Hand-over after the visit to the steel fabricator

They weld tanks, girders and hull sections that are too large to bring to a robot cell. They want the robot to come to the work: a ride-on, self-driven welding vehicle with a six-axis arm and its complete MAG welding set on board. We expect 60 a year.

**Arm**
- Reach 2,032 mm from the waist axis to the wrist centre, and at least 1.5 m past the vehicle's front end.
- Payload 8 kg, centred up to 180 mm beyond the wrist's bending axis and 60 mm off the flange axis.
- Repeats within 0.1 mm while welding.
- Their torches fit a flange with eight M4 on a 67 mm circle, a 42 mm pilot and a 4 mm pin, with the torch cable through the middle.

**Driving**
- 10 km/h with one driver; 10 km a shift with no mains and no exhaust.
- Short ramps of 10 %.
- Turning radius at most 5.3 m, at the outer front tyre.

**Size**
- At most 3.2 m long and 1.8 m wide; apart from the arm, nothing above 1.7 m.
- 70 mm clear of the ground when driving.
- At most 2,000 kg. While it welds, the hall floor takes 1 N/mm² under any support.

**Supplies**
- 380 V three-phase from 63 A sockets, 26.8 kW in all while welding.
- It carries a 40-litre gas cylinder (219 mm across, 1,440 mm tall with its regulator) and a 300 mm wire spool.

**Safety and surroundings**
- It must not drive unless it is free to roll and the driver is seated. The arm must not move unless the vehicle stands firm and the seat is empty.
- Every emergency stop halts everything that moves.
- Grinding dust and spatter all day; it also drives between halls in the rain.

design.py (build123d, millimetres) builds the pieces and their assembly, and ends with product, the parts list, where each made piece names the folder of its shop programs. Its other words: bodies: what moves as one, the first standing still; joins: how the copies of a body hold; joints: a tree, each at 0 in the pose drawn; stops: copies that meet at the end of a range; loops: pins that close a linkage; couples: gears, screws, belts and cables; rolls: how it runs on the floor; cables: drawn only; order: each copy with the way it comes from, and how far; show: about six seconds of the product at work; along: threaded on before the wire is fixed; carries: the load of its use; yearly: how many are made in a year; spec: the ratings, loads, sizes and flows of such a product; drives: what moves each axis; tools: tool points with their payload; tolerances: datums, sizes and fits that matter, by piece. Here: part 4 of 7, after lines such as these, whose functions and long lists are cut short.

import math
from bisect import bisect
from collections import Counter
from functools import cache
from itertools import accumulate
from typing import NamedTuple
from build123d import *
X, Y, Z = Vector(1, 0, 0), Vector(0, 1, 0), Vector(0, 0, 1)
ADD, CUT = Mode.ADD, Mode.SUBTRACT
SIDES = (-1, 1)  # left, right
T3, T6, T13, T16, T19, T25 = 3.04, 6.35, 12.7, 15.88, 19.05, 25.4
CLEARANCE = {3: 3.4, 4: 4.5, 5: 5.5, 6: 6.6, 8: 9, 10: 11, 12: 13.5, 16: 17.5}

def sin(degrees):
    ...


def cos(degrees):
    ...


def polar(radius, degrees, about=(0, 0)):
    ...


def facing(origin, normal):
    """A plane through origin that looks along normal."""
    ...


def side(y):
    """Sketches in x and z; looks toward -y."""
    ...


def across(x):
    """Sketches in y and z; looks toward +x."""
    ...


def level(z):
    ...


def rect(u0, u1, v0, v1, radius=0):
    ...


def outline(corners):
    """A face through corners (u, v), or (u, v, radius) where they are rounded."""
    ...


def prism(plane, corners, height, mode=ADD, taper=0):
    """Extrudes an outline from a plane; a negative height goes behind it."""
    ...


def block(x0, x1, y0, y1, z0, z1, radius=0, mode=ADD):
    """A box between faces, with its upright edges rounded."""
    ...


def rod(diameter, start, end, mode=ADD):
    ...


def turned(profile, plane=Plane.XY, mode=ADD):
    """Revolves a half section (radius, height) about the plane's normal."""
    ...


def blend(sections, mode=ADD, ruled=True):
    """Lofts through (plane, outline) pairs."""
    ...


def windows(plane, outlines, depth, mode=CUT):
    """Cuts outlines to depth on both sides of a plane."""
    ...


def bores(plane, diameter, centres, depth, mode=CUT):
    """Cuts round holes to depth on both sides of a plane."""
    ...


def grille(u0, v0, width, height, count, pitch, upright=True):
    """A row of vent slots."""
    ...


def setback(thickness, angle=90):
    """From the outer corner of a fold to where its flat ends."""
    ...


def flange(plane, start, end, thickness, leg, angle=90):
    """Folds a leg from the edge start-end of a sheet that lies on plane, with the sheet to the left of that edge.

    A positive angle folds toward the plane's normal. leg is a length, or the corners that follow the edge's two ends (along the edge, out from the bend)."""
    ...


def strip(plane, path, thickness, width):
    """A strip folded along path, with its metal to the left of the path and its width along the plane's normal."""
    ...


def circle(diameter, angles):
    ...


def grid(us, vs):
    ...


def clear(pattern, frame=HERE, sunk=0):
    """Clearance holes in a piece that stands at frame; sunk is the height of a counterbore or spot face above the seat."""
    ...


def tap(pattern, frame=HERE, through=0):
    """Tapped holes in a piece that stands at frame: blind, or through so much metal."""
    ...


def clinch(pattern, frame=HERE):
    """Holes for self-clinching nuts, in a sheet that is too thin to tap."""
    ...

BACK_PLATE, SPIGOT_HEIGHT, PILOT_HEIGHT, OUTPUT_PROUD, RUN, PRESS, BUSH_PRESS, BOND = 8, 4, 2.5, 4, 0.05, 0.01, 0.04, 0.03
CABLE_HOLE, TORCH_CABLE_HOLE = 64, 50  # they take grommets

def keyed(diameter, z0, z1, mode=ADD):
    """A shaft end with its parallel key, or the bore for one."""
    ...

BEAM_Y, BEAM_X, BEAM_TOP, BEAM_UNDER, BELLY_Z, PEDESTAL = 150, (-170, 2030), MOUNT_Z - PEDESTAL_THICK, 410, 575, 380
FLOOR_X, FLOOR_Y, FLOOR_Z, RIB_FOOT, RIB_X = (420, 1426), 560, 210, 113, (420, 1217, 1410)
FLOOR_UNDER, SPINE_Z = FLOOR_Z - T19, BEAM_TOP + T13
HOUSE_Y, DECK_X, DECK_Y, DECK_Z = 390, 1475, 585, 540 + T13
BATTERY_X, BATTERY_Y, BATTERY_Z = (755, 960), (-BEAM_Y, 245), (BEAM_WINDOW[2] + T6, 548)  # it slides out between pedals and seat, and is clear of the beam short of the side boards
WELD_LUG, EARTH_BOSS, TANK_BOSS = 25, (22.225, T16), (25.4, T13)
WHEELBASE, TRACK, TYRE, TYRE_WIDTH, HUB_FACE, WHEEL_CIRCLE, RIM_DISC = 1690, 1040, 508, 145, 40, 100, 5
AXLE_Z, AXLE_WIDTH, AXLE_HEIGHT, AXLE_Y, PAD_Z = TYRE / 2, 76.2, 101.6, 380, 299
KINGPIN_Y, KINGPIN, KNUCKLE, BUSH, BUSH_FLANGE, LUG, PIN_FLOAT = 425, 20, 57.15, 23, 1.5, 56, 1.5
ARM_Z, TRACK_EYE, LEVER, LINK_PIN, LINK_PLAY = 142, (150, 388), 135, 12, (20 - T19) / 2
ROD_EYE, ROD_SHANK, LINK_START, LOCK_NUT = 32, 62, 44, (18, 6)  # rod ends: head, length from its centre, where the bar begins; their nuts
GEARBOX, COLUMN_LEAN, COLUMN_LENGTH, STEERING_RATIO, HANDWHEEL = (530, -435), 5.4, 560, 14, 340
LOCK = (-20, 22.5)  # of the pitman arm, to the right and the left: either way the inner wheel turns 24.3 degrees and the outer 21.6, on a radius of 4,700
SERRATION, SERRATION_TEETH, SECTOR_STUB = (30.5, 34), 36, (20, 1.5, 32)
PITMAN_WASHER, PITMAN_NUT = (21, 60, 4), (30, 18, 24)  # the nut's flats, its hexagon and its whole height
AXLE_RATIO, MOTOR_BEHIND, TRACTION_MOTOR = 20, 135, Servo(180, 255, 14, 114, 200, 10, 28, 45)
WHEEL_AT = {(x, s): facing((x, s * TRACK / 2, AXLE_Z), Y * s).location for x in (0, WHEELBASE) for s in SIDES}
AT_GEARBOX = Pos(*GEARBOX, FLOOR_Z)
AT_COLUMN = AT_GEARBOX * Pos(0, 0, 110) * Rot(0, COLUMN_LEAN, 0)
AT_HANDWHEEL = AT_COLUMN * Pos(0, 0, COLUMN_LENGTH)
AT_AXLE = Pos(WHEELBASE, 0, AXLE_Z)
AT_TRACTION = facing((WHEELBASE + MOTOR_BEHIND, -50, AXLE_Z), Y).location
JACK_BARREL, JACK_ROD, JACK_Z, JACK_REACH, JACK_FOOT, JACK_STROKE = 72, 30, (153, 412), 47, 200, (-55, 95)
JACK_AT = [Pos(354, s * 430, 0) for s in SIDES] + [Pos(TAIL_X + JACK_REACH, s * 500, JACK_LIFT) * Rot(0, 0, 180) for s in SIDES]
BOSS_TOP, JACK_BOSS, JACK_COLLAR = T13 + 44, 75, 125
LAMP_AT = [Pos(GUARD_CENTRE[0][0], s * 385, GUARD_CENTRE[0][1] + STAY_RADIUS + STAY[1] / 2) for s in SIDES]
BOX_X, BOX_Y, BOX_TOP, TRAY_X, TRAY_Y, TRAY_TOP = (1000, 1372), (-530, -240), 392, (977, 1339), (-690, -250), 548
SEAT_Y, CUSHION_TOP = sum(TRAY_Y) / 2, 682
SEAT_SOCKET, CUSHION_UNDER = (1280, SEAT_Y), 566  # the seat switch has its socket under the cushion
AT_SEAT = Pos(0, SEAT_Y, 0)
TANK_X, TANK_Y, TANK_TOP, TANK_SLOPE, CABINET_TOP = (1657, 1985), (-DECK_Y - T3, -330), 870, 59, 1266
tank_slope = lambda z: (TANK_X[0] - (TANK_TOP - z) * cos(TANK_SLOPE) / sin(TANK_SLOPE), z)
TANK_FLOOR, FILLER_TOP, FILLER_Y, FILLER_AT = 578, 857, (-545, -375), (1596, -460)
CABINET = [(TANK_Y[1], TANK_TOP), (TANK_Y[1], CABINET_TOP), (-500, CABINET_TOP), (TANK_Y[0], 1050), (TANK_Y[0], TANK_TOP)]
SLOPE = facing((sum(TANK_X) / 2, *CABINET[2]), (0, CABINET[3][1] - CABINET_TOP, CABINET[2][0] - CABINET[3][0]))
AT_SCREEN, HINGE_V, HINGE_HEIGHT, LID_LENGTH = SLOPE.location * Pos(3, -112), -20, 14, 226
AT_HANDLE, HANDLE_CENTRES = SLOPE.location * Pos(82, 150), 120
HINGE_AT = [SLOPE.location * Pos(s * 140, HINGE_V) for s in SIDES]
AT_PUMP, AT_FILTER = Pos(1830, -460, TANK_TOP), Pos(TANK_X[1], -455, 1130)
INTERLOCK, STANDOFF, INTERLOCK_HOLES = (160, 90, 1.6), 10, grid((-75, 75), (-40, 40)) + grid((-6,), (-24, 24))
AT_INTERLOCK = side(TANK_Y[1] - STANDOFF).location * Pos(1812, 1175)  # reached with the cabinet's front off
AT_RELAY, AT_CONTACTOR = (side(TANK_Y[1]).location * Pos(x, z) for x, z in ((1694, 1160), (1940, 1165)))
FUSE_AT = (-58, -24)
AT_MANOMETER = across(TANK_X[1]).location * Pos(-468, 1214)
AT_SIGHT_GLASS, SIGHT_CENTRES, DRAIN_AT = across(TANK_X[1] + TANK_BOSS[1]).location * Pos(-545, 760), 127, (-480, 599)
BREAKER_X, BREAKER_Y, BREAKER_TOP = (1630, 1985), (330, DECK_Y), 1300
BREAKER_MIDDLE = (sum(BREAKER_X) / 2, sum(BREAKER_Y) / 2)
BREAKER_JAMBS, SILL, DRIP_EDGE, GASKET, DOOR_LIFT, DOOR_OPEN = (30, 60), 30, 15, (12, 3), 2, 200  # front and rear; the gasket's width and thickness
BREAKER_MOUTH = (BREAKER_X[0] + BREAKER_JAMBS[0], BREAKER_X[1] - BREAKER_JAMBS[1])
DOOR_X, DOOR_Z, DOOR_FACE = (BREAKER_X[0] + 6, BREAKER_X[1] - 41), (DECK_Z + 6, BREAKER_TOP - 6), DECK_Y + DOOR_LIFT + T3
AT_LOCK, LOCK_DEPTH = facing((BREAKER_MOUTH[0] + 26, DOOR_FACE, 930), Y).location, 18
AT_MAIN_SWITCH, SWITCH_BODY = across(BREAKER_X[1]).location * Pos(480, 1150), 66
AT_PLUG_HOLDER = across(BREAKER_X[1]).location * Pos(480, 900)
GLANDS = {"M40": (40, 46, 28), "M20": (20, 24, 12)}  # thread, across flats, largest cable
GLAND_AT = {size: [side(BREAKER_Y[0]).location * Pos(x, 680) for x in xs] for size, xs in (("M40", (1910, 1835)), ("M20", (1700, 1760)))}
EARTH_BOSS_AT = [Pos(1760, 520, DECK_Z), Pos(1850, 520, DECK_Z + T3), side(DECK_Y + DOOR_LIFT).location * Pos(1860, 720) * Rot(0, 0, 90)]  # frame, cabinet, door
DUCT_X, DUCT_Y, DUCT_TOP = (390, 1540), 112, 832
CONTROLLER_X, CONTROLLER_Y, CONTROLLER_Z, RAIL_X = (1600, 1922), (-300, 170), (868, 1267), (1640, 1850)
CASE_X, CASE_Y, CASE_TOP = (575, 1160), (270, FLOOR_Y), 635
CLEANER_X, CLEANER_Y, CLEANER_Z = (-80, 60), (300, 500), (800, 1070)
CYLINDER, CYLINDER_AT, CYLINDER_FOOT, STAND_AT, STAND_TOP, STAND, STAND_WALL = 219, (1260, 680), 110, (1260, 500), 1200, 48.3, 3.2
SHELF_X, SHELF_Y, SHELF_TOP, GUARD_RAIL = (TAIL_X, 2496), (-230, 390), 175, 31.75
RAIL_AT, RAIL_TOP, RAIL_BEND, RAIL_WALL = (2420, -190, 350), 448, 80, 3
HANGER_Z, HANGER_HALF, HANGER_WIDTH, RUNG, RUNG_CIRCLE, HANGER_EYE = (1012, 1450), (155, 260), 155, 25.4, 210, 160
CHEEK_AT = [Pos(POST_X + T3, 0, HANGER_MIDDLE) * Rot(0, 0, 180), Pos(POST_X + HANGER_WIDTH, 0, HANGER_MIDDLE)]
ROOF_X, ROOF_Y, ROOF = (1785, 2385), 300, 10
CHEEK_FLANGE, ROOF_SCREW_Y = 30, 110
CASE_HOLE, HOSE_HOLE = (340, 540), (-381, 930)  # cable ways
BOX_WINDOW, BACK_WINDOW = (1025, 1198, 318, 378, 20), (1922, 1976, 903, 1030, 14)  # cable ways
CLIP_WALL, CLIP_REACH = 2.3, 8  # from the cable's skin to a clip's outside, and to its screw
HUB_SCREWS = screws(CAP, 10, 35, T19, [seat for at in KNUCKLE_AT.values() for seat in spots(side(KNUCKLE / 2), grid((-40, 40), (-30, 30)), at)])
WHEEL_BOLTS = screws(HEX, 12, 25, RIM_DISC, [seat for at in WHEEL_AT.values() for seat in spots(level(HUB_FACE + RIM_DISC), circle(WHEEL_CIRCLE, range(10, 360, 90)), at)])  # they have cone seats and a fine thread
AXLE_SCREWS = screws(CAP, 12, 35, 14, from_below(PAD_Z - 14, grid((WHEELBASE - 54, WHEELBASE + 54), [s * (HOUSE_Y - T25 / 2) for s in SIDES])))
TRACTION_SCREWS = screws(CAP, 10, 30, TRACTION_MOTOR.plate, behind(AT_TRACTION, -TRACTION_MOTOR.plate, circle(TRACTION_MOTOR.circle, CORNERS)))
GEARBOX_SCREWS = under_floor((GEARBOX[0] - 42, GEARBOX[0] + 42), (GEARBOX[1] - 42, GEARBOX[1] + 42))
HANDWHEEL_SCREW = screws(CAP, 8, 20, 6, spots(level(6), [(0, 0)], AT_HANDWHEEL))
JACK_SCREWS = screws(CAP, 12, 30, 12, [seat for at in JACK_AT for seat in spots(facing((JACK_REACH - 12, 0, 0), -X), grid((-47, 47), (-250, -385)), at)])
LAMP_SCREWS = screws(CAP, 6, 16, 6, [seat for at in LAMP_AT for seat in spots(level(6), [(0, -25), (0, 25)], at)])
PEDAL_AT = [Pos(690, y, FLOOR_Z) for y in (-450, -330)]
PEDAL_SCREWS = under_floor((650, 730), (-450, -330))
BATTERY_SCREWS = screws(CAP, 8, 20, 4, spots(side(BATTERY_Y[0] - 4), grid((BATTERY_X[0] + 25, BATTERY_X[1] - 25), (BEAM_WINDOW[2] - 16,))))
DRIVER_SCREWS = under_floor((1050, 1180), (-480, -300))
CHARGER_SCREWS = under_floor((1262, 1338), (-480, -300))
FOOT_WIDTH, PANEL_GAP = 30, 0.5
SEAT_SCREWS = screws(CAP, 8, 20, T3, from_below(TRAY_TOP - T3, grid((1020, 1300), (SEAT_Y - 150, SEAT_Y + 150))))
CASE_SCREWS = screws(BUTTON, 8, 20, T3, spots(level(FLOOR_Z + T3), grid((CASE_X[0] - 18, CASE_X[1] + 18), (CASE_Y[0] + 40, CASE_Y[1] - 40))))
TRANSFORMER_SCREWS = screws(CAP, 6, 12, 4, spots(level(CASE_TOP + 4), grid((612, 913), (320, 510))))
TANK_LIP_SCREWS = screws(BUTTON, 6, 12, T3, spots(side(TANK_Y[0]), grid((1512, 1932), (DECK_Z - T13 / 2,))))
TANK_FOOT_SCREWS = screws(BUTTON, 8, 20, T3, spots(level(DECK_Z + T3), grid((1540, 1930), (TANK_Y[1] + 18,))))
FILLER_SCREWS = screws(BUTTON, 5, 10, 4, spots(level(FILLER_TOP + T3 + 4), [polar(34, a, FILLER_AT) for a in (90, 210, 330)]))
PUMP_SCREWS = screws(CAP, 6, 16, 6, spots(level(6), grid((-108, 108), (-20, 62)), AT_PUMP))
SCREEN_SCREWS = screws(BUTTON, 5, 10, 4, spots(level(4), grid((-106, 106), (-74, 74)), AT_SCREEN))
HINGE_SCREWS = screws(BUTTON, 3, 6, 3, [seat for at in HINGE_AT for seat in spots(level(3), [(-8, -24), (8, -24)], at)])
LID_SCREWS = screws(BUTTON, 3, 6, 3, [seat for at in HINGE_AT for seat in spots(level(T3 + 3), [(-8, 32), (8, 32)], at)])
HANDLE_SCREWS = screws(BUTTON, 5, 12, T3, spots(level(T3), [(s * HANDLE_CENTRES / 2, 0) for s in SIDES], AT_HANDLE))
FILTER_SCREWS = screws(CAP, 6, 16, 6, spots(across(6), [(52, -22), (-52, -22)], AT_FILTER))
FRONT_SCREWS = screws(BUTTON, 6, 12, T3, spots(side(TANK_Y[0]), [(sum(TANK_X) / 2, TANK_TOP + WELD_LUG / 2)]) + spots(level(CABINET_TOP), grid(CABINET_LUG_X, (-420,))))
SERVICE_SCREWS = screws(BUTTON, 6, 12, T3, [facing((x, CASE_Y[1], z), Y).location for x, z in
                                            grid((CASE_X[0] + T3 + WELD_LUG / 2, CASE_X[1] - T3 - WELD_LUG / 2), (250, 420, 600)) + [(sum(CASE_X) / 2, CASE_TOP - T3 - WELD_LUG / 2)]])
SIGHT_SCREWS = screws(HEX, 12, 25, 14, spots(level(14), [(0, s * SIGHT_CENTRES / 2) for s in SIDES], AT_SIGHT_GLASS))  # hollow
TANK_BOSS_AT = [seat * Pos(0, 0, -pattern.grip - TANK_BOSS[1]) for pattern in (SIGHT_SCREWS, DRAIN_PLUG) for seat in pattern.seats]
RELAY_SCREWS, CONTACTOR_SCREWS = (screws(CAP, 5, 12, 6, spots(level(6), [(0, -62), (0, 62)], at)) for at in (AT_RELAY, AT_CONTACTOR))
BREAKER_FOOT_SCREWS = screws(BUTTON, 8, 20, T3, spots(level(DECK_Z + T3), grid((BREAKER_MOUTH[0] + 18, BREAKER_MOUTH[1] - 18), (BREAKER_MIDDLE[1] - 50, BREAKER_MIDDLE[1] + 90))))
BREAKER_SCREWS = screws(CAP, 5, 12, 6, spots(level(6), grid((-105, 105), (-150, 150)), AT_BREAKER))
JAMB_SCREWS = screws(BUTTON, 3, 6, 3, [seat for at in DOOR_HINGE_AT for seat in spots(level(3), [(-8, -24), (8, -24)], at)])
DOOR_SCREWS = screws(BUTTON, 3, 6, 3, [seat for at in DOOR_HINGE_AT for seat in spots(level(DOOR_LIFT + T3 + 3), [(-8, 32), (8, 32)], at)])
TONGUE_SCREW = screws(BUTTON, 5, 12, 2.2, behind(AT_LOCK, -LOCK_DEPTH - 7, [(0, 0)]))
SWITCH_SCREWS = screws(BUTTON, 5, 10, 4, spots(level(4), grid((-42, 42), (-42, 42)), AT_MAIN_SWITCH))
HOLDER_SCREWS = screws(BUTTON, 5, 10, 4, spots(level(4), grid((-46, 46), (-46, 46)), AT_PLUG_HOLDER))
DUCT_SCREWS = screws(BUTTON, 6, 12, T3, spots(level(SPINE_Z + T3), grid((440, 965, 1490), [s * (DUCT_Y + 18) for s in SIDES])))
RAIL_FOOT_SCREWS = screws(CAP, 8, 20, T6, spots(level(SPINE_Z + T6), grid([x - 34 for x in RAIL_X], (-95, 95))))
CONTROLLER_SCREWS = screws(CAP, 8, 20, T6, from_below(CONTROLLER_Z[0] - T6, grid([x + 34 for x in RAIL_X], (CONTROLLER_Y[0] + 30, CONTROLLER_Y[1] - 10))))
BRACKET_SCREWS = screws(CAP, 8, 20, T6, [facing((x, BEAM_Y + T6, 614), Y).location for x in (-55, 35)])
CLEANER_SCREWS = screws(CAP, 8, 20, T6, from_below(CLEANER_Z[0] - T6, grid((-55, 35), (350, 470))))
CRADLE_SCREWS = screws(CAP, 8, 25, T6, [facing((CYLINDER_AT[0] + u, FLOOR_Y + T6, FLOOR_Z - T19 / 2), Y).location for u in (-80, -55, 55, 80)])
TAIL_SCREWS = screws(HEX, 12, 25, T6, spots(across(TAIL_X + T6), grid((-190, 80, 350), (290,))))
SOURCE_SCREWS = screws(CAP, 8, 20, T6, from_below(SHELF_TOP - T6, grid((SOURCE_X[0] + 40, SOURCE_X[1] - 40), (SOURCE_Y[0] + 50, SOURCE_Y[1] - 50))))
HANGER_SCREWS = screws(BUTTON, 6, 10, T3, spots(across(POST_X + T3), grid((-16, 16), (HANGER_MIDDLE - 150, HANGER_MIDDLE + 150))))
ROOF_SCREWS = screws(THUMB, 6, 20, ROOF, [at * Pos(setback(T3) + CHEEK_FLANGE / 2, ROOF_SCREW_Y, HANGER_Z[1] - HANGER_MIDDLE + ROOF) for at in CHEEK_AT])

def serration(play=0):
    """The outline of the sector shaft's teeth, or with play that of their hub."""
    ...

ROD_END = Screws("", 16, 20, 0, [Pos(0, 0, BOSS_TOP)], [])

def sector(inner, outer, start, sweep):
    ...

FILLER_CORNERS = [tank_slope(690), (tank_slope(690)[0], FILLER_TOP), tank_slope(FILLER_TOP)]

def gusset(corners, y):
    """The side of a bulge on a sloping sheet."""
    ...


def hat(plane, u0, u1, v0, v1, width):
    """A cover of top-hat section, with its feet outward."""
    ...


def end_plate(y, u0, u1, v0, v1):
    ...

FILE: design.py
def pan(plane, u0, u1, v0, v1, thickness, legs):
    """A tray with a leg folded from each side: legs gives (height, angle) from the side at v0 on, anticlockwise."""
    back, relief = setback(thickness), 1.5 * thickness
    corners = [Vector(*c[:2]) for c in rect(u0 + back, u1 - back, v0 + back, v1 - back)]
    ways = [(b - a).normalized() * relief for a, b in zip(corners, corners[1:] + corners[:1])]
    prism(plane, [tuple(p)[:2] for k, c in enumerate(corners) for p in (c - ways[k - 1], c - ways[k - 1] + ways[k], c + ways[k])], thickness)
    for k, (height, angle) in enumerate(legs):
        flange(plane, corners[k] + ways[k], corners[(k + 1) % 4] - ways[k], thickness, height - back, angle)


def make_seat_tray():
    with BuildPart() as part:
        pan(level(TRAY_TOP - T3), *TRAY_X, *TRAY_Y, T3, [(43, -90)] * 4)
        bores(level(TRAY_TOP), 20, [SEAT_SOCKET], 5)
        clear(SEAT_SCREWS)
    return part.part


TANK_WIDTH = TANK_Y[1] - TANK_Y[0] - 2 * T3


def make_tank_bottom():
    with BuildPart() as part:
        strip(side(TANK_Y[1] - T3), [(tank_slope(TANK_FLOOR + T3)[0] + T3 / sin(TANK_SLOPE), TANK_FLOOR), (TANK_X[1], TANK_FLOOR), (TANK_X[1], TANK_TOP - T3)], T3, TANK_WIDTH)
        for at in TANK_BOSS_AT:
            bores(Plane(at), CLEARANCE[12], [(0, 0)], 5)
    return part.part


def make_tank_top():
    with BuildPart() as part:
        strip(side(TANK_Y[1] - T3), [(TANK_X[1], TANK_TOP), tank_slope(TANK_TOP), tank_slope(DECK_Z + T3 + T3 * cos(TANK_SLOPE))], T3, TANK_WIDTH)
        bores(facing((tank_slope(770)[0], FILLER_AT[1], 770), (-sin(TANK_SLOPE), 0, cos(TANK_SLOPE))), 100, [(0, 0)], 5)  # under the filler
        bores(Plane(AT_PUMP), 70, [(-45, 20)], 5)  # suction and return
        clinch(PUMP_SCREWS)
    return part.part


def make_tank_outer_side():
    x, z = tank_slope(DECK_Z + T3)
    with BuildPart() as part:
        prism(side(-DECK_Y), [(x, 535, 3), (TANK_X[1], 535, 3), (TANK_X[1], TANK_TOP), tank_slope(TANK_TOP), (x, z)], T3)
        windows(side(-DECK_Y), [rect(1561, 1895, 563, 568)], 5)  # drains the room under the tank
        clear(TANK_LIP_SCREWS)
    return part.part


def make_tank_inner_side():
    foot, (x0, x1) = DECK_Z + setback(T3), TANK_X
    with BuildPart() as part:
        prism(side(TANK_Y[1]), [tank_slope(foot), (x1, foot), (x1, TANK_TOP), (x1 - 8, TANK_TOP), (x1 - 8, TANK_TOP + 26, 3), (x0 + 8, TANK_TOP + 26, 3), (x0 + 8, TANK_TOP), (x0, TANK_TOP)], T3)
        flange(side(TANK_Y[1]), tank_slope(foot), (x1, foot), T3, FOOT_WIDTH - T3, -90)
        clear(TANK_FOOT_SCREWS)
    return part.part


def make_filler_side():
    return gusset(FILLER_CORNERS, FILLER_Y[0])


def make_filler_neck():
    with BuildPart() as part:
        strip(side(FILLER_Y[1]), FILLER_CORNERS, T3, FILLER_Y[1] - FILLER_Y[0])
        bores(level(FILLER_TOP), 46, [FILLER_AT], 5)
        clinch(FILLER_SCREWS)
    return part.part


def make_cabinet_front():
    """Comes off with screen and lid, and lays pump, valves and board open."""
    face, (left, right) = side(TANK_Y[0]), (1890, 1958)
    with BuildPart() as part:
        strip(across(TANK_X[0] + T3 + PANEL_GAP), [(TANK_Y[1] - PANEL_GAP, CABINET_TOP), *CABINET[2:4], (TANK_Y[0], TANK_TOP + PANEL_GAP)], T3, TANK_X[1] - TANK_X[0] - 2 * (T3 + PANEL_GAP))
        windows(face, grille(1695, 979, 5, 48, 24, 11.2) + grille(1695, 918, 5, 49, 17, 11.2) + [[(left, 860), (right, 860), (right, 955, 34), (left, 955, 34)]], 5)
        windows(Plane(AT_SCREEN), [rect(-96, 96, -64, 64, 3)], 5)
        tap(HINGE_SCREWS, through=T3)
        clinch(SCREEN_SCREWS)
        clear(FRONT_SCREWS)
    return part.part


CABINET_END = [*CABINET[:2], *[(*corner, 2 * T3) for corner in CABINET[2:4]], CABINET[4]]


def make_cabinet_side():
    with BuildPart() as part:
        prism(across(TANK_X[0]), CABINET_END, T3)
    return part.part


def make_filter_wall():
    with BuildPart() as part:
        prism(across(TANK_X[1] - T3), CABINET_END, T3)
        bores(across(TANK_X[1]), CABLE_HOLE, [HOSE_HOLE], 5)
        bores(Plane(AT_MANOMETER), 22.5, [(0, 0)], 5)
        windows(across(TANK_X[1]), grille(-570, 980, 5, 44, 6, 11), 5)
        clinch(FILTER_SCREWS)
    return part.part


def make_cabinet_back():
    with BuildPart() as part:
        prism(side(TANK_Y[1] + T3), rect(*TANK_X, TANK_TOP + 2, CABINET_TOP, 3), T3)
        windows(side(TANK_Y[1]), [rect(*BACK_WINDOW)], 5)
        bores(Plane(AT_INTERLOCK), 3, INTERLOCK_HOLES, 20)  # M3
        clinch(RELAY_SCREWS)
        clinch(CONTACTOR_SCREWS)
    return part.part


def make_screen_lid():
    """Stands open; closed, its flanges rest beside the screen."""
    half, low, depth = (TANK_X[1] - TANK_X[0]) / 2 - setback(T3), HINGE_V + 4, 2 * HINGE_HEIGHT - setback(T3)
    with BuildPart() as part:
        prism(SLOPE, rect(-half, half, low, low + LID_LENGTH), T3)
        flange(SLOPE, (half, low), (half, low + LID_LENGTH), T3, [(LID_LENGTH, depth, 3), (30, depth), (0, 12)])
        flange(SLOPE, (-half, low + LID_LENGTH), (-half, low), T3, [(LID_LENGTH, 12), (LID_LENGTH - 30, depth), (0, depth, 3)])
        for v in (62, 136):
            windows(SLOPE, grille(-138, v, 5, 50, 14, 11), 5)
        tap(LID_SCREWS, through=T3)
        clear(HANDLE_SCREWS)
    return part.part


def make_breaker_cabinet():
    (x0, x1), (y0, y1) = BREAKER_X, BREAKER_Y
    with BuildPart() as part:
        strip(level(DECK_Z + T3), [(BREAKER_MOUTH[0], y1), (x0, y1), (x0, y0), (x1, y0), (x1, y1), (BREAKER_MOUTH[1], y1)], T3, BREAKER_TOP - DECK_Z - 2 * T3)
        for size, places in GLAND_AT.items():
            for at in places:
                bores(Plane(at), GLANDS[size][0] + 0.5, [(0, 0)], 5)
        windows(Plane(AT_MAIN_SWITCH), [rect(*[s * (SWITCH_BODY / 2 + 1) for s in SIDES] * 2, 4)], 5)
        clinch(BREAKER_SCREWS)
        clinch(SWITCH_SCREWS)
        clinch(HOLDER_SCREWS)
        tap(JAMB_SCREWS, through=T3)
    return part.part


def make_breaker_sill():
    with BuildPart() as part:
        block(*BREAKER_MOUTH, DECK_Y - T3, DECK_Y, 0, SILL)
    return part.part


def make_breaker_floor():
    with BuildPart() as part:
        block(*BREAKER_X, *BREAKER_Y, DECK_Z, DECK_Z + T3, 2 * T3)
        clear(BREAKER_FOOT_SCREWS)
        bores(Plane(EARTH_BOSS_AT[0]), EARTH_BOSS[0] + 6, [(0, 0)], 5)
    return part.part


def make_breaker_roof():
    with BuildPart() as part:
        block(*BREAKER_X, BREAKER_Y[0], BREAKER_Y[1] + DRIP_EDGE, BREAKER_TOP - T3, BREAKER_TOP, 2 * T3)
        bores(level(BREAKER_TOP), 22.5, [BREAKER_MIDDLE], 5)  # for the beacon
    return part.part


def make_breaker_door():
    with BuildPart() as part:
        prism(side(DOOR_FACE), rect(*DOOR_X, *DOOR_Z, 6), T3)
        bores(Plane(AT_LOCK), 22.5, [(0, 0)], 5)
        tap(DOOR_SCREWS, through=T3)
    return part.part


def make_cable_duct():
    with BuildPart() as part:
        hat(across(DUCT_X[0]), -DUCT_Y, DUCT_Y, SPINE_Z, DUCT_TOP, DUCT_X[1] - DUCT_X[0])
        windows(side(0), [slot for x in range(DUCT_X[0] + 30, DUCT_X[1] - 60, 80) for slot in grille(x, 788, 60, 5, 2, 17, upright=False)], 120)
        clear(DUCT_SCREWS)
    return part.part


def make_controller_rail():
    x = RAIL_X[0] + T6 / 2
    with BuildPart() as part:
        strip(side(CONTROLLER_Y[1] + 10), [(x - 55, SPINE_Z), (x, SPINE_Z), (x, CONTROLLER_Z[0] - T6), (x + 50, CONTROLLER_Z[0] - T6)], T6, CONTROLLER_Y[1] - CONTROLLER_Y[0] + 10)
        windows(across(x), [rect(-70, 70, SPINE_Z + 32, SPINE_Z + 70, 12)], 10)  # cable way
        clear(RAIL_FOOT_SCREWS)
        clear(CONTROLLER_SCREWS)
    return part.part


def make_cooler_case():
    with BuildPart() as part:
        hat(side(CASE_Y[1] - T3), *CASE_X, FLOOR_Z, CASE_TOP, CASE_Y[1] - CASE_Y[0] - 2 * T3)
        windows(across(CASE_X[0]), [rect(CASE_Y[0] + 35, CASE_Y[1] - 35, 440, 570, 25), rect(CASE_Y[0] + 60, CASE_Y[1] - 60, 260, 380, 25)], 5)
        bores(across(CASE_X[1]), CABLE_HOLE, [CASE_HOLE], 5)
        clear(CASE_SCREWS)
        clinch(TRANSFORMER_SCREWS)
    return part.part


def cooler_wall(y, screwed=False):
    with BuildPart() as part:
        end_plate(y, *CASE_X, FLOOR_Z + PANEL_GAP * screwed, CASE_TOP)
        for x in (650, 935):
            windows(side(y), grille(x, 260, 150, 9, 10, 24, upright=False) + [rect(x + 15, x + 135, 535, 580, 12)], 5)
        if screwed:
            clear(SERVICE_SCREWS)
    return part.part


def make_cooler_case_side():
    return cooler_wall(CASE_Y[0])


def make_service_panel():
    """Comes off for filling and cleaning the cooler, and for draining the compressor."""
    return cooler_wall(CASE_Y[1] - T3, screwed=True)


def make_cleaner_bracket():
    with BuildPart() as part:
        strip(across(CLEANER_X[0]), [(CLEANER_Y[1], CLEANER_Z[0]), (270, CLEANER_Z[0]), (270, 652), (BEAM_Y, 652), (BEAM_Y, 596)], T6, CLEANER_X[1] - CLEANER_X[0])
        clear(BRACKET_SCREWS)
        clear(CLEANER_SCREWS)
    return part.part


def make_cylinder_cradle():
    (x, y), under = CYLINDER_AT, CYLINDER_FOOT - T6
    with BuildPart() as part:
        pan(level(under), x - 120, x + 120, FLOOR_Y, y + 120, T6, [(FLOOR_Z + 6 - under, 90)] + [(51, 90)] * 3)
        clear(CRADLE_SCREWS)
    return part.part


def make_tail_shelf():
    with BuildPart() as part:
        pan(level(SHELF_TOP - T6), *SHELF_X, *SHELF_Y, T6, [(48, -90)] * 3 + [(150, 90)])
        clear(TAIL_SCREWS)
        clear(SOURCE_SCREWS)
    return part.part


def make_guard_rail():
    x, y0, y1 = RAIL_AT
    with BuildPart() as part:
        with BuildLine(across(x)) as path:
            FilletPolyline((y0, SHELF_TOP), (y0, RAIL_TOP), (y1, RAIL_TOP), (y1, SHELF_TOP), radius=RAIL_BEND)
        with BuildSketch(Plane((x, y0, SHELF_TOP))):
            Circle(GUARD_RAIL / 2)
            Circle(GUARD_RAIL / 2 - RAIL_WALL, mode=CUT)
        sweep(path=path.line)
    return part.part


def make_hanger_cheek():
    """A hexagon with five flanges; the front one is turned about."""
    (top, wide), high = HANGER_HALF, (HANGER_Z[1] - HANGER_Z[0]) / 2 - setback(T3)
    corners = [Vector(*c) for c in ((top, -high), (wide, 0), (top, high), (-top, high), (-wide, 0), (-top, -high))]
    with BuildPart() as part:
        prism(across(0), [tuple(c)[:2] for c in corners], T3)
        for a, b in zip(corners, corners[1:]):
            relief = (b - a).normalized() * 3
            flange(across(0), a + relief, b - relief, T3, CHEEK_FLANGE)
        bores(across(0), HANGER_EYE, [(0, 0)], 5)
        clear(HANGER_SCREWS, CHEEK_AT[0])
        clinch(ROOF_SCREWS, CHEEK_AT[0])
    return part.part


def make_hanger_rung():
    with BuildPart() as part:
        rod(RUNG, (T3, 0, 0), (HANGER_WIDTH, 0, 0))
    return part.part


def make_rain_cover():
    """Two thumb screws hold it on the hanger, in holes that let it grow in the sun; it is taken off when the cable is wound on or off."""
    with BuildPart() as part:
        block(*ROOF_X, -ROOF_Y, ROOF_Y, HANGER_Z[1], HANGER_Z[1] + ROOF, 15)
        bores(level(HANGER_Z[1]), 9, [(seat.position.X, seat.position.Y) for seat in ROOF_SCREWS.seats], 2 * ROOF)
    return part.part


def make_interlock_board():
    """Fuses the 24 V rail; frees traction with all jacks up, the mains plug in its holder and the seat taken, and the arm with all jacks loaded and the seat empty"""
    length, width, thickness = INTERLOCK
    with BuildPart() as part:
        block(-length / 2, length / 2, -width / 2, width / 2, 0, thickness)
        bores(Plane.XY, 3.2, INTERLOCK_HOLES, 5)
        bores(Plane.XY, 2.7, [FUSE_AT], 5)  # peg of the fuse holder
    return part.part


# ================================================================ Bought units, drawn by their outsides

def cabinet(x, y, z, edge):
    """A box with all its edges rounded."""
    box = Solid.make_box(x[1] - x[0], y[1] - y[0], z[1] - z[0], Plane((x[0], y[0], z[0])))
    add(box.fillet(edge, box.edges()))


def pad(corners, y0, y1, edge):
    """An upholstered shape, from its side view."""
    body = Solid.extrude(side(y1) * outline(corners), Y * (y0 - y1))
    add(body.fillet(edge, [e for face in body.faces().filter_by(Axis.Y) for e in face.edges()]))


def feet(pattern, diameter, top):
    """Feet of a unit that is screwed on from below."""
    for seat in pattern.seats:
        foot = (seat * Pos(0, 0, -pattern.grip)).position
        rod(diameter, foot, (foot.X, foot.Y, top))
    tap(pattern)


def plain_unit(pattern, x, y, top, edge=6):
    cabinet(x, y, (FLOOR_Z + 8, top), edge)
    feet(pattern, 26, FLOOR_Z + 16)


def mirrored(half):
    return half + [(r, -z, *rest) for r, z, *rest in half[::-1]]


# ---------------------------------------------------------------- Wheels, axles, steering and jacks

BEAD = [(152.4, 50), (156, 52), (170, 57)]


@cache
def make_tyre():
    r, half = TYRE / 2, TYRE_WIDTH / 2
    grooves = [p for z in (34, 12) for p in ((r, z + 3), (r - 6, z + 2), (r - 6, z - 2), (r, z - 3))]
    outside = mirrored([*BEAD, (172, 63), (206, half + 2, 90), (r, half - 7, 22), *grooves])
    inside = mirrored([(152.4, 40), (200, half - 10, 40), (r - 18, half - 20, 18)])
    with BuildPart() as part:
        turned(outside + inside[::-1])
        add([Rot(0, 0, angle) * Solid.make_box(20, 5, 30, Plane((r - 12, -2.5, z))) for angle in range(0, 360, 9) for z in (46, -76)], mode=CUT)
    return part.part


@cache
def make_rim():
    top = HUB_FACE + RIM_DISC
    with BuildPart() as part:
        turned([*mirrored([(166, 62), (170, 62), *BEAD[::-1], (152.4, 28), (140, 18)]), (153, -56), (149, -52), (149, -30), (136.5, -20), (136.5, 20), (149, 30), (149, 52), (153, 56)])
        turned([(28, HUB_FACE), (68, HUB_FACE), (80, 52, 10), (104, 50, 20), (126, 28), (133, 0), (137, 0), (137, 14), (130, 30), (106, 54, 22), (78, 57, 12), (66, top), (28, top)])
        bores(level(40), 17, circle(232, range(0, 360, 30)), 22)
        clear(WHEEL_BOLTS, WHEEL_AT[0, -1])
    return part.part


def brake_drum(wheel):
    turned([(0, HUB_FACE + 16), (24, HUB_FACE + 16, 4), (27.9, HUB_FACE + 6), (27.9, HUB_FACE), (100, HUB_FACE, 6), (100, -21), (92, -21), (92, 10), (30, 10), (30, -18), (0, -18)])
    tap(WHEEL_BOLTS, wheel)


@cache
def make_hub_spindle():
    back = KINGPIN_Y + KNUCKLE / 2 + T19 - TRACK / 2
    with BuildPart() as part:
        turned([(0, back), (62, back), (62, -25), (104, -25), (104, -22), (17.5, -22), (17.5, 18), (21, 18), (21, 26), (0, 26)])
        tap(HUB_SCREWS, WHEEL_AT[0, 1])
    return part.part


@cache
def make_front_hub():
    with BuildPart() as part:
        brake_drum(WHEEL_AT[0, -1])
        turned([(0, -19), (17.5 + RUN, -19), (17.5 + RUN, 18 - RUN), (21.5, 18 - RUN), (21.5, 26 + RUN), (0, 26 + RUN)], mode=CUT)
    return part.part


def half_shaft(crown):
    middle = RUN / 2 - TRACK / 2
    with BuildPart() as part:
        brake_drum(WHEEL_AT[WHEELBASE, -1])
        rod(30, (0, 0, middle), (0, 0, -17))
        rod(crown, (0, 0, middle), (0, 0, middle + 22))
    return part.part


def make_left_half_shaft():
    """With the differential and its crown wheel."""
    return half_shaft(190)


def make_right_half_shaft():
    return half_shaft(70)


def make_axle_housing():
    end, motor = TRACK / 2 - 22, AT_AXLE.inverse() * AT_TRACTION
    with BuildPart() as part:
        turned(mirrored([(0, end), (104, end), (104, end - 3), (38, end - 3)]), side(0))
        turned([(0, 56), (76, 56), (38, 120), (0, 120)], facing((0, 0, 0), Y))
        rod(214, (0, -50, 0), (0, 56, 0))
        prism(side(56), rect(0, MOTOR_BEHIND + 92, -92, 92, 24), 106)
        for s in SIDES:
            y = s * (HOUSE_Y - T25 / 2)
            block(-70, 70, y - 18, y + 18, PAD_Z - 14 - AXLE_Z, PAD_Z - AXLE_Z)
        rod(30 + 2 * RUN, (0, -end - 1, 0), (0, end + 1, 0), CUT)
        rod(192, (0, -22 - RUN, 0), (0, 0, 0), CUT)
        rod(72, (0, 0, 0), (0, 22 + RUN, 0), CUT)
        turned([(0, -1), (TRACTION_MOTOR.pilot / 2, -1), (TRACTION_MOTOR.pilot / 2, 3), (39.5 + RUN, 3), (39.5 + RUN, 50), (0, 50)], Plane(motor), CUT)
        clear(AXLE_SCREWS, AT_AXLE)
        tap(TRACTION_SCREWS, AT_AXLE)
    return part.part


def make_axle_input():
    with BuildPart() as part:
        rod(79, (0, 0, 4), (0, 0, 49))
        keyed(TRACTION_MOTOR.shaft + BOND, 3, TRACTION_MOTOR.stub + 1, CUT)
    return part.part


def make_steering_box():
    """Planetary, with its output in line with its input; a cardan joint on top leads into the leaning column. The output's finger ends the lock."""
    column = Plane(AT_GEARBOX.inverse() * AT_COLUMN)
    with BuildPart() as part:
        block(-54, 54, -54, 54, 0, 20, 12)
        turned([(0, 20), (50, 20), (50, 112, 8), (0, 112)])
        turned([(0, -4), (22, -4), (22, COLUMN_LENGTH - 44), (0, COLUMN_LENGTH - 44)], column)
        turned([(0, -1), (15 + RUN, -1), (15 + RUN, 60 - RUN), (24.5, 60 - RUN), (24.5, 94), (0, 94)], mode=CUT)
        extrude(level(60 - RUN) * sector(20, 44, LOCK[0] - 10, LOCK[1] - LOCK[0] + 20), 21, dir=Z, mode=CUT)
        turned([(0, -19), (16.5, -19), (16.5, -6 + RUN), (10 + RUN, -6 + RUN), (10 + RUN, COLUMN_LENGTH), (0, COLUMN_LENGTH)], column, CUT)
        tap(GEARBOX_SCREWS, AT_GEARBOX)
    return part.part


SECTOR_END = ARM_Z + 0.5 - FLOOR_Z


def make_sector_shaft():
    foot, (stub, _, length) = ARM_Z + T16 - FLOOR_Z, SECTOR_STUB
    with BuildPart() as part:
        turned([(0, foot), (29, foot), (29, foot + 22), (15, foot + 22), (15, 60), (24, 60), (24, 90), (0, 90)])
        extrude(level(60) * sector(20, 43, -10, 20), 20, dir=Z)
        prism(level(SECTOR_END), serration(), foot - SECTOR_END)
        rod(stub, (0, 0, SECTOR_END - length), (0, 0, SECTOR_END))
    return part.part


def make_steering_shaft():
    with BuildPart() as part:
        turned([(0, -18), (16, -18), (16, -6), (10, -6), (10, COLUMN_LENGTH - 30), (0, COLUMN_LENGTH - 30)])
        keyed(16, COLUMN_LENGTH - 33, COLUMN_LENGTH - 0.5)
        tap(HANDWHEEL_SCREW, AT_COLUMN)
    return part.part


def make_steering_wheel():
    r, up = HANDWHEEL / 2 - 14, 36
    with BuildPart() as part:
        turned([(0, -30), (34, -30), (56, 10), (52, 44, 10), (0, 46)])
        turned(rect(r - 14, r + 14, up - 14, up + 14, 13))
        for angle in (0, 110, 250):
            turn = lambda radius: Plane((*polar(radius, angle), 0), x_dir=(*polar(1, angle + 90), 0), z_dir=(*polar(1, angle), 0))
            blend([(turn(40), rect(-28, 28, 6, 34, 8)), (turn(r - 2), rect(-13, 13, up - 9, up + 7, 6))])
        turned([(0, up), (9, up), (9, up + 26), (23, up + 34, 8), (23, up + 62, 14), (0, up + 62)], Plane((*polar(r, 285), 0)))
        keyed(16, -31, 0, CUT)
        clear(HANDWHEEL_SCREW, AT_HANDWHEEL, sunk=50)
    return part.part


@cache
def make_kingpin_bush():
    with BuildPart() as part:
        turned([(KINGPIN / 2, -20), ((BUSH + BUSH_PRESS) / 2, -20), ((BUSH + BUSH_PRESS) / 2, 0), (15, 0), (15, BUSH_FLANGE), (KINGPIN / 2, BUSH_FLANGE)])
    return part.part


@cache
def make_rod_end():
    """With a spacer on each side of its ball; the shank points along x."""
    with BuildPart() as part:
        rod(ROD_EYE, (0, 0, -6), (0, 0, 6))
        rod(17, (0, 0, -T19 / 2), (0, 0, T19 / 2))
        rod(LINK_PIN - 0.2, (10, 0, 0), (24, 0, 0))
        rod(LINK_PIN, (24, 0, 0), (ROD_SHANK, 0, 0))
        bores(Plane.XY, LINK_PIN, [(0, 0)], 12)
    return part.part


@cache
def make_nut(thread, flats, height):
    with BuildPart() as part:
        prism(Plane.XY, circle(flats / cos(30), range(0, 360, 60)), height)
        bores(Plane.XY, thread, [(0, 0)], height + 1)
    return part.part


def make_pitman_nut():
    flats, hexagon, height = PITMAN_NUT
    with BuildPart() as part:
        add(make_nut(SECTOR_STUB[0], flats, hexagon))
        turned([(SECTOR_STUB[0] / 2, hexagon), (14, hexagon), (14, height, 2), (SECTOR_STUB[0] / 2, height)])
    return part.part


@cache
def make_link_pin():
    """Shoulder screw; its shoulder seats on z = 0."""
    top = T19 + 2 * LINK_PLAY
    with BuildPart() as part:
        turned([(0, -16), (5, -16), (5, 0), (LINK_PIN / 2 - 0.02, 0), (LINK_PIN / 2 - 0.02, top), (9, top), (9, top + 8), (0, top + 8)])
        prism(level(top + 8), circle(6 / cos(30), range(0, 360, 60)), -5, CUT)
    return part.part


@cache
def make_jack_barrel():
    (low, high), r = JACK_Z, JACK_BARREL / 2
    with BuildPart() as part:
        turned([(JACK_ROD / 2 + RUN, low), (r, low, 2), (r, high, 3), (0, high), (0, high - 10), (25 + RUN, high - 10), (25 + RUN, low + 45), (JACK_ROD / 2 + RUN, low + 45)])
        block(r - 4, JACK_REACH - 11, -14, 14, 232, high - 8)
        prism(across(JACK_REACH - 12), rect(-62, 62, 232, high - 8, 8), 12)
        clear(JACK_SCREWS, JACK_AT[0])
    return part.part


@cache
def make_jack_rod():
    piston = JACK_Z[0] + 45 - JACK_STROKE[0]
    top = JACK_Z[1] - 10 - JACK_STROKE[1]
    with BuildPart() as part:
        turned([(0, BOSS_TOP - ROD_END.length), (8, BOSS_TOP - ROD_END.length), (8, BOSS_TOP), (JACK_ROD / 2, BOSS_TOP), (JACK_ROD / 2, piston), (25, piston), (25, top), (0, top)])
    return part.part


# ---------------------------------------------------------------- The driver's place

@cache
def make_pedal():
    with BuildPart() as part:
        block(-55, 55, -30, 30, 0, 22, 8)
        prism(side(14), [(-40, 20), (30, 20), (-2, 90), (-40, 60)], 28)
        prism(side(36), [(44, 24, 4), (54, 32, 4), (-62, 172, 4), (-72, 164, 4)], 72)
        tap(PEDAL_SCREWS, PEDAL_AT[0])
    return part.part

def make_seat():
    with BuildPart() as part:
        pad([(922, CUSHION_UNDER, 24), (1400, CUSHION_UNDER, 24), (1400, CUSHION_TOP, 40), (922, CUSHION_TOP, 50)], -225, 225, 22)
        pad([(1330, 660, 30), (1432, 660, 30), (1474, 1090, 50), (1320, 1110, 50), (1284, 1000, 200), (1290, 830, 200)], -220, 220, 28)
        pad([(1335, 1080, 30), (1470, 1080, 30), (1476, 1200, 200), (1440, 1302, 45), (1362, 1302, 45)], -130, 130, 28)
        for s in SIDES:
            rod(6, (975, s * 140, CUSHION_TOP), (1290, s * 140, CUSHION_TOP), CUT)  # seams of the bolsters
            block(1270, 1300, s * 140 - 3, s * 140 + 3, 780, 1010, mode=CUT)
            block(990, 1330, s * 150 - 16, s * 150 + 16, TRAY_TOP, 570)
            prism(side(s * 224 + 8), [(1215, 552, 14), (1365, 552, 30), (1452, 620, 40), (1446, 860, 14), (1410, 860, 14), (1376, 670, 20), (1330, 600, 20), (1215, 590, 14)], 16)
            bores(side(s * 230), 56, [(1407, 638)], 8, ADD)
            bores(side(s * 230), 14, [(1240, 571), (1345, 574), (1418, 745), (1428, 836)], 6, ADD)
        tap(SEAT_SCREWS, AT_SEAT)
    return part.part


PENDANT_AT = Pos(1100, SEAT_Y - 70, CUSHION_TOP)


def make_pendant():
    with BuildPart() as part:
        pad([(-150, 0, 10), (135, 0, 10), (140, 84, 14), (-20, 62, 20), (-150, 40, 10)], -62, 62, 8)
        pad([(-10, 12, 10), (136, 22, 10), (142, 88, 12), (-14, 66, 12)], -102, 102, 8)
        rod(20, (-195, 0, 18), (-148, 0, 18))
        rod(14, (112, -62, 80), (112, -62, 92))
    return part.part


def make_pendant_stop():
    with BuildPart() as part:
        turned([(0, 92), (17, 92), (17, 108, 5), (0, 108)], Plane((112, -62, 0)))
    return part.part


@cache
def make_button(head, height):
    """A 22 mm panel device: its head stands on z = 0."""
    with BuildPart() as part:
        turned([(0, -40), (10, -40), (10, -14), (11, -14), (11, 0), (15, 0), (15, 9), (head / 2, 12), (head / 2, height, 4), (0, height)])
    return part.part


@cache
def make_panel_nut():
    with BuildPart() as part:
        prism(level(-T3), circle(28 / cos(30), range(0, 360, 60)), -6)
        bores(Plane.XY, 22, [(0, 0)], 12)
    return part.part


BEACON_AT = Pos(*BREAKER_MIDDLE, BREAKER_TOP)


@cache
def make_lamp_housing():
    with BuildPart() as part:
        block(-60, 22, -40, 40, 0, 6, 6)
        cabinet((-140, -52), (-44, 44), (0, 112), 10)
        bores(across(-140), 18, grid((-21, 0, 21), (24.5, 45.5, 66.5, 87.5)), 7)  # reflector cups
        windows(across(-52), grille(-30, 14, 5, 90, 6, 11), 14)  # cooling fins
        clear(LAMP_SCREWS, LAMP_AT[0])
    return part.part


@cache
def make_lamp_lens():
    with BuildPart() as part:
        prism(across(-146), rect(-34, 34, 12, 100, 8), 6)
    return part.part


# ---------------------------------------------------------------- Power and hydraulics

def make_battery():
    """A drawer, with its flange, handle and master switch toward the footwell."""
    (x0, x1), face, (low, high) = BATTERY_X, side(BATTERY_Y[0]), BATTERY_Z
    with BuildPart() as part:
        block(x0, x1, *BATTERY_Y, low, high, 6)
        prism(face, rect(x0 + 8, x1 - 8, low - 36, low + 30, 6), 4)
        prism(level(high - 40), [(x, BATTERY_Y[0] - out, r) for x, out, r in ((x0 + 30, -1, 0), (x0 + 30, 38, 14), (x0 + 150, 38, 14), (x0 + 150, -1, 0), (x0 + 140, -1, 0), (x0 + 140, 28, 6), (x0 + 40, 28, 6), (x0 + 40, -1, 0))], 16)
        turned([(0, 0), (12, 0), (12, 14), (21, 16), (21, 29, 6), (0, 29)], Plane(face.location * Pos(x0 + 50, low + 100)))
        clear(BATTERY_SCREWS)
    return part.part


def make_safety_relay():
    with BuildPart() as part:
        block(-22.5, 22.5, -70, 70, 0, 6, 3)
        prism(across(-22.5), [(-50, 6), (50, 6), (50, 80), (32, 80), (32, 116, 4), (-32, 116, 4), (-32, 80), (-50, 80)], 45)
        clear(RELAY_SCREWS, AT_RELAY)
    return part.part


def make_pump_contactor():
    with BuildPart() as part:
        block(-24, 24, -70, 70, 0, 6, 3)
        block(-22, 22, -44, 48, 6, 56, 5)
        for u in (-12, 12):
            rod(8, (u, -44, 40), (u, -56, 40))
        clear(CONTACTOR_SCREWS, AT_CONTACTOR)
    return part.part


def make_sight_glass():
    half = SIGHT_CENTRES / 2 + 16
    with BuildPart() as part:
        block(-16, 16, -half, half, 0, 14, 16)
        block(-13, 13, -48, 48, 14, 20, 4)
        block(-6, 6, -40, 40, 17, 20, 6, CUT)
        clear(SIGHT_SCREWS, AT_SIGHT_GLASS)
    return part.part


def make_plug_holder():
    """Takes the mains plug while the cart drives; only a plug in it closes its switch."""
    with BuildPart() as part:
        block(-54, 54, -54, 54, 0, 4, 6)
        turned([(0, 4), (46, 4), (46, 64), (50, 64), (50, 74, 3), (0, 74)])
        block(-14, 14, 40, 58, 60, 74, 3)  # hinge of its sprung lid
        block(-9, 9, -58, -42, 20, 38)  # cable entry
        clear(HOLDER_SCREWS, AT_PLUG_HOLDER)
    return part.part


def make_main_switch():
    """Its handle takes three padlocks when it is off."""
    half = SWITCH_BODY / 2
    with BuildPart() as part:
        block(-half, half, -half, half, -68, 0, 4)
        block(-50, 50, -50, 50, 0, 4, 6)
        turned([(0, 4), (34, 4), (32, 16, 2), (0, 16)])
        block(-8, 8, -32, 32, 16, 38, 6)
        clear(SWITCH_SCREWS, AT_MAIN_SWITCH)
    return part.part


@cache
def make_gland(thread, flats, bore):
    """Seals and grips its cable; it sits on a sheet that lies below z = 0."""
    with BuildPart() as part:
        rod(thread, (0, 0, -11), (0, 0, 0))
        prism(Plane.XY, circle(flats / cos(30), range(0, 360, 60)), 6)
        turned([(0, 6), (flats / 2, 6), (flats / 2, 0.5 * thread + 18, 5), (0, 0.5 * thread + 18)])
        bores(Plane.XY, bore, [(0, 0)], 50)
    return part.part


def make_door_gasket():
    """Stuck to the door, and drawn as it is before the lock squeezes it by a third."""
    (x0, x1), (low, high), (width, thickness) = DOOR_X, DOOR_Z, GASKET
    with BuildPart() as part:
        for inset, mode in ((5, ADD), (5 + width, CUT)):
            prism(side(DOOR_FACE - T3), rect(x0 + inset, x1 - inset, low + inset, high - inset, 3), thickness, mode)
    return part.part


def make_door_lock():
    with BuildPart() as part:
        turned([(6 + RUN, -LOCK_DEPTH), (11, -LOCK_DEPTH), (11, 0), (14.5, 0), (14.5, 5, 2), (8 + RUN, 5), (8 + RUN, -10), (6 + RUN, -10)])
    return part.part


def make_lock_core():
    with BuildPart() as part:
        turned([(0, -LOCK_DEPTH - RUN), (6, -LOCK_DEPTH - RUN), (6, RUN - 10), (8, RUN - 10), (8, 4), (0, 4)])
        block(-4, 4, -4, 4, -LOCK_DEPTH - 4.8, -LOCK_DEPTH)
        block(-1.5, 1.5, -5, 5, 0, 4, mode=CUT)
        tap(TONGUE_SCREW, AT_LOCK)
    return part.part


def make_lock_tongue():
    """Cranked, to bear behind the front jamb; its bevelled edges draw the door onto the gasket."""
    back, jamb = -LOCK_DEPTH - 7, -2 * T3 - DOOR_LIFT
    with BuildPart() as part:
        prism(side(9), [(10, back), (10, -LOCK_DEPTH - RUN), (-17, -LOCK_DEPTH - RUN), (-21, jamb), (-40, jamb), (-40, jamb - 4), (-24, jamb - 4), (-20, back)], 18)
        for s in SIDES:
            prism(across(-41), [(s * 2, jamb), (s * 10, jamb), (s * 10, jamb - 2.8)], 22, CUT)
        block(-4 - RUN, 4 + RUN, -4 - RUN, 4 + RUN, back + 2, -LOCK_DEPTH, mode=CUT)
        bores(level(back), CLEARANCE[TONGUE_SCREW.d], [(0, 0)], 3)
    return part.part


def make_traction_controller():
    with BuildPart() as part:
        plain_unit(DRIVER_SCREWS, (1030, 1200), (-505, -275), 310)
        for k in range(5):
            rod(14, (1180, -470 + 40 * k, 308), (1180, -470 + 40 * k, 326))
    return part.part


def make_charger():
    with BuildPart() as part:
        plain_unit(CHARGER_SCREWS, (1244, 1356), (-505, -275), 330)
    return part.part


def make_filler_cap():
    with BuildPart() as part:
        turned([(0, -20), (22, -20), (22, 0), (41, 0), (41, 4), (24, 4), (24, 14), (28, 16), (28, 56, 5), (0, 56)], Plane((*FILLER_AT, FILLER_TOP + T3)))
        clear(FILLER_SCREWS)
    return part.part


def make_hydraulic_unit():
    with BuildPart() as part:
        block(-120, 120, -70, 90, 0, 6, 10)
        block(-95, 5, -30, 75, 6, 60, 6)
        turned([(0, 60), (52, 60), (52, 230, 10), (0, 230)], Plane((-45, 22, 0)))
        block(15, 92, -60, 80, 6, 80, 3)  # valve block
        for y in (-42, -7, 28, 63):
            rod(30, (54, y, 80), (54, y, 140))
        rod(30, (-45, -29, 33), (-45, -90, 33))  # lowering valve
        block(60, 124, -112, -59, 12, 78, 8)
        rod(16, (86, -122, 36), (86, -111, 36))
        clear(PUMP_SCREWS, AT_PUMP)
    return part.part


def make_oil_filter():
    with BuildPart() as part:
        prism(across(0), rect(-61, 61, -34, 44, 6), 6)
        block(5, 30, -20, 20, -16, 28)
        turned([(0, -172), (7, -172), (7, -164), (13, -164), (13, -146), (28, -140, 12), (28, -24), (34, -20), (34, 34, 8), (10, 34), (10, 44), (0, 44)], Plane((50, 0, 0)))
        for z in (-118, -40):
            rod(66, (50, 0, z), (50, 0, z + 10))  # clamp band
            block(80, 94, -6, 6, z, z + 10)
        for angle in (-50, 0, 50):
            rod(12, (*polar(33, angle, (50, 0)), -14), (*polar(33, angle, (50, 0)), 26))  # rib
        rod(24, (50, 52, 10), (50, -52, 10))
        clear(FILTER_SCREWS, AT_FILTER)
    return part.part


def make_screen_frame():
    with BuildPart() as part:
        block(-116, 116, -84, 84, 0, 4, 6)
        block(-98, 98, -68, 68, 4, 10, 5)
        block(-95, 95, -63, 63, -32, 0, 3)
        block(-86, 86, -46, 58, 9, 10, mode=CUT)
        clear(SCREEN_SCREWS, AT_SCREEN)
    return part.part


def make_screen_glass():
    with BuildPart() as part:
        block(-86, 86, -46, 58, 9, 10)
    return part.part


def make_lid_handle():
    """It stands on the lid's outside, which lies on z = 0."""
    half = HANDLE_CENTRES / 2
    with BuildPart() as part:
        with BuildLine(Plane.XZ) as path:
            FilletPolyline((-half, 0), (-half, -32), (half, -32), (half, 0), radius=12)
        with BuildSketch(Plane((-half, 0, 0))):
            Circle(5)
        sweep(path=path.line)
        tap(HANDLE_SCREWS, AT_HANDLE)
    return part.part


@cache
def make_hinge_foot():
    with BuildPart() as part:
        block(-16, 16, -31, -12, 0, 3)
        for u in (-16, 7):
            prism(across(u), [(-18, 0), (-4, 0), (7, HINGE_HEIGHT + 6, 5), (-7, HINGE_HEIGHT + 6, 5)], 9)
        rod(5, (-8, 0, HINGE_HEIGHT), (8, 0, HINGE_HEIGHT))
        clear(HINGE_SCREWS, HINGE_AT[0])
    return part.part


@cache
def make_hinge_leaf(seat):
    """seat: how far above the foot's it lies."""
    with BuildPart() as part:
        block(-16, 16, 14, 40, seat, seat + 3)
        prism(across(RUN - 7), [(-7, HINGE_HEIGHT - 6, 4), (8, seat), (24, seat), (3, HINGE_HEIGHT + 6, 4), (-7, HINGE_HEIGHT + 6, 4)], 14 - 2 * RUN)
        rod(5 + RUN, (-8, 0, HINGE_HEIGHT), (8, 0, HINGE_HEIGHT), CUT)
        clear(LID_SCREWS, HINGE_AT[0] * Pos(0, 0, T3 - seat))
    return part.part


@cache
def make_standoff():
    with BuildPart() as part:
        prism(Plane.XY, circle(5.5 / cos(30), range(0, 360, 60)), -STANDOFF)
        rod(3, (0, 0, -STANDOFF), (0, 0, -STANDOFF - 6))
        rod(3, (0, 0, 0), (0, 0, -7), CUT)
    return part.part


@cache
def make_grommet(hole):
    """Sits on a sheet that lies on z = 0."""
    r = hole / 2
    with BuildPart() as part:
        turned([(r - 4, -2.5, 1), (r - 0.5, -2.5), (r + 1, -0.5), (r + 1, 0), (r, 0), (r, T3), (r + 4, T3), (r + 4, T3 + 2.5, 1), (r - 4, T3 + 2.5, 1)])
    return part.part


def make_edging(u0, u1, v0, v1, radius):
    """Guards the edge of a window in a sheet that lies on z = 0."""
    grown = lambda by: rect(u0 - by, u1 + by, v0 - by, v1 + by, radius + by)
    with BuildPart() as part:
        for by, z, height in ((1, -2, 2), (0, 0, T3), (4, T3, 2.5)):
            prism(level(z), grown(by), height)
        windows(Plane.XY, [grown(-2.5)], 10)
    return part.part


def make_lid_edging():
    half, edge = (TANK_X[1] - TANK_X[0]) / 2 - 8, HINGE_V + 4 + LID_LENGTH
    with BuildPart() as part:
        prism(across(-half), rect(edge - 8, edge + 2.5, -2, T3 + 2, 1.5), 2 * half)
        prism(across(-half), rect(edge - 9, edge, 0.1, T3 - 0.1), 2 * half, CUT)
    return part.part


@cache
def make_clip(diameter):
    """Rubber-lined P-clip; the cable runs along y."""
    middle, reach = diameter / 2 + CLIP_WALL, diameter / 2 + CLIP_REACH
    with BuildPart() as part:
        rod(2 * middle, (0, -7.2, middle), (0, 7.2, middle))
        block(0, reach + 7, -6, 6, 0, 1.8)
        rod(diameter, (0, -8, middle), (0, 8, middle), CUT)
        bores(Plane.XY, CLEARANCE[5], [(reach, 0)], 2)
    return part.part


def make_hose_union():
    """Its shank passes the floor, whose underside lies on z = 0; the elbow below points along y."""
    with BuildPart() as part:
        block(-9, 9, -9, 9, -16, 0, 2)
        rod(12, (0, 0, 0), (0, 0, T19 + 14))
        rod(12, (0, 8, -9), (0, 22, -9))
    return part.part


@cache
def make_earth_tag():
    with BuildPart() as part:
        prism(Plane.XY, [(-6.5, -6.5, 6.5), (6.5, -6.5), (6.5, 6.5), (-6.5, 6.5, 6.5)], 2)
        blend([(across(6.5), rect(-6.5, 6.5, 0, 2, 0.4)), (across(12.5), rect(-3.75, 3.75, 0, 7.5, 3.73))])
        rod(7.5, (12.5, 0, 3.75), (23.5, 0, 3.75))
        rod(5.5, (12.5, 0, 3.75), (23.5, 0, 3.75), CUT)
        bores(Plane.XY, 8.4, [(0, 0)], 3)
    return part.part
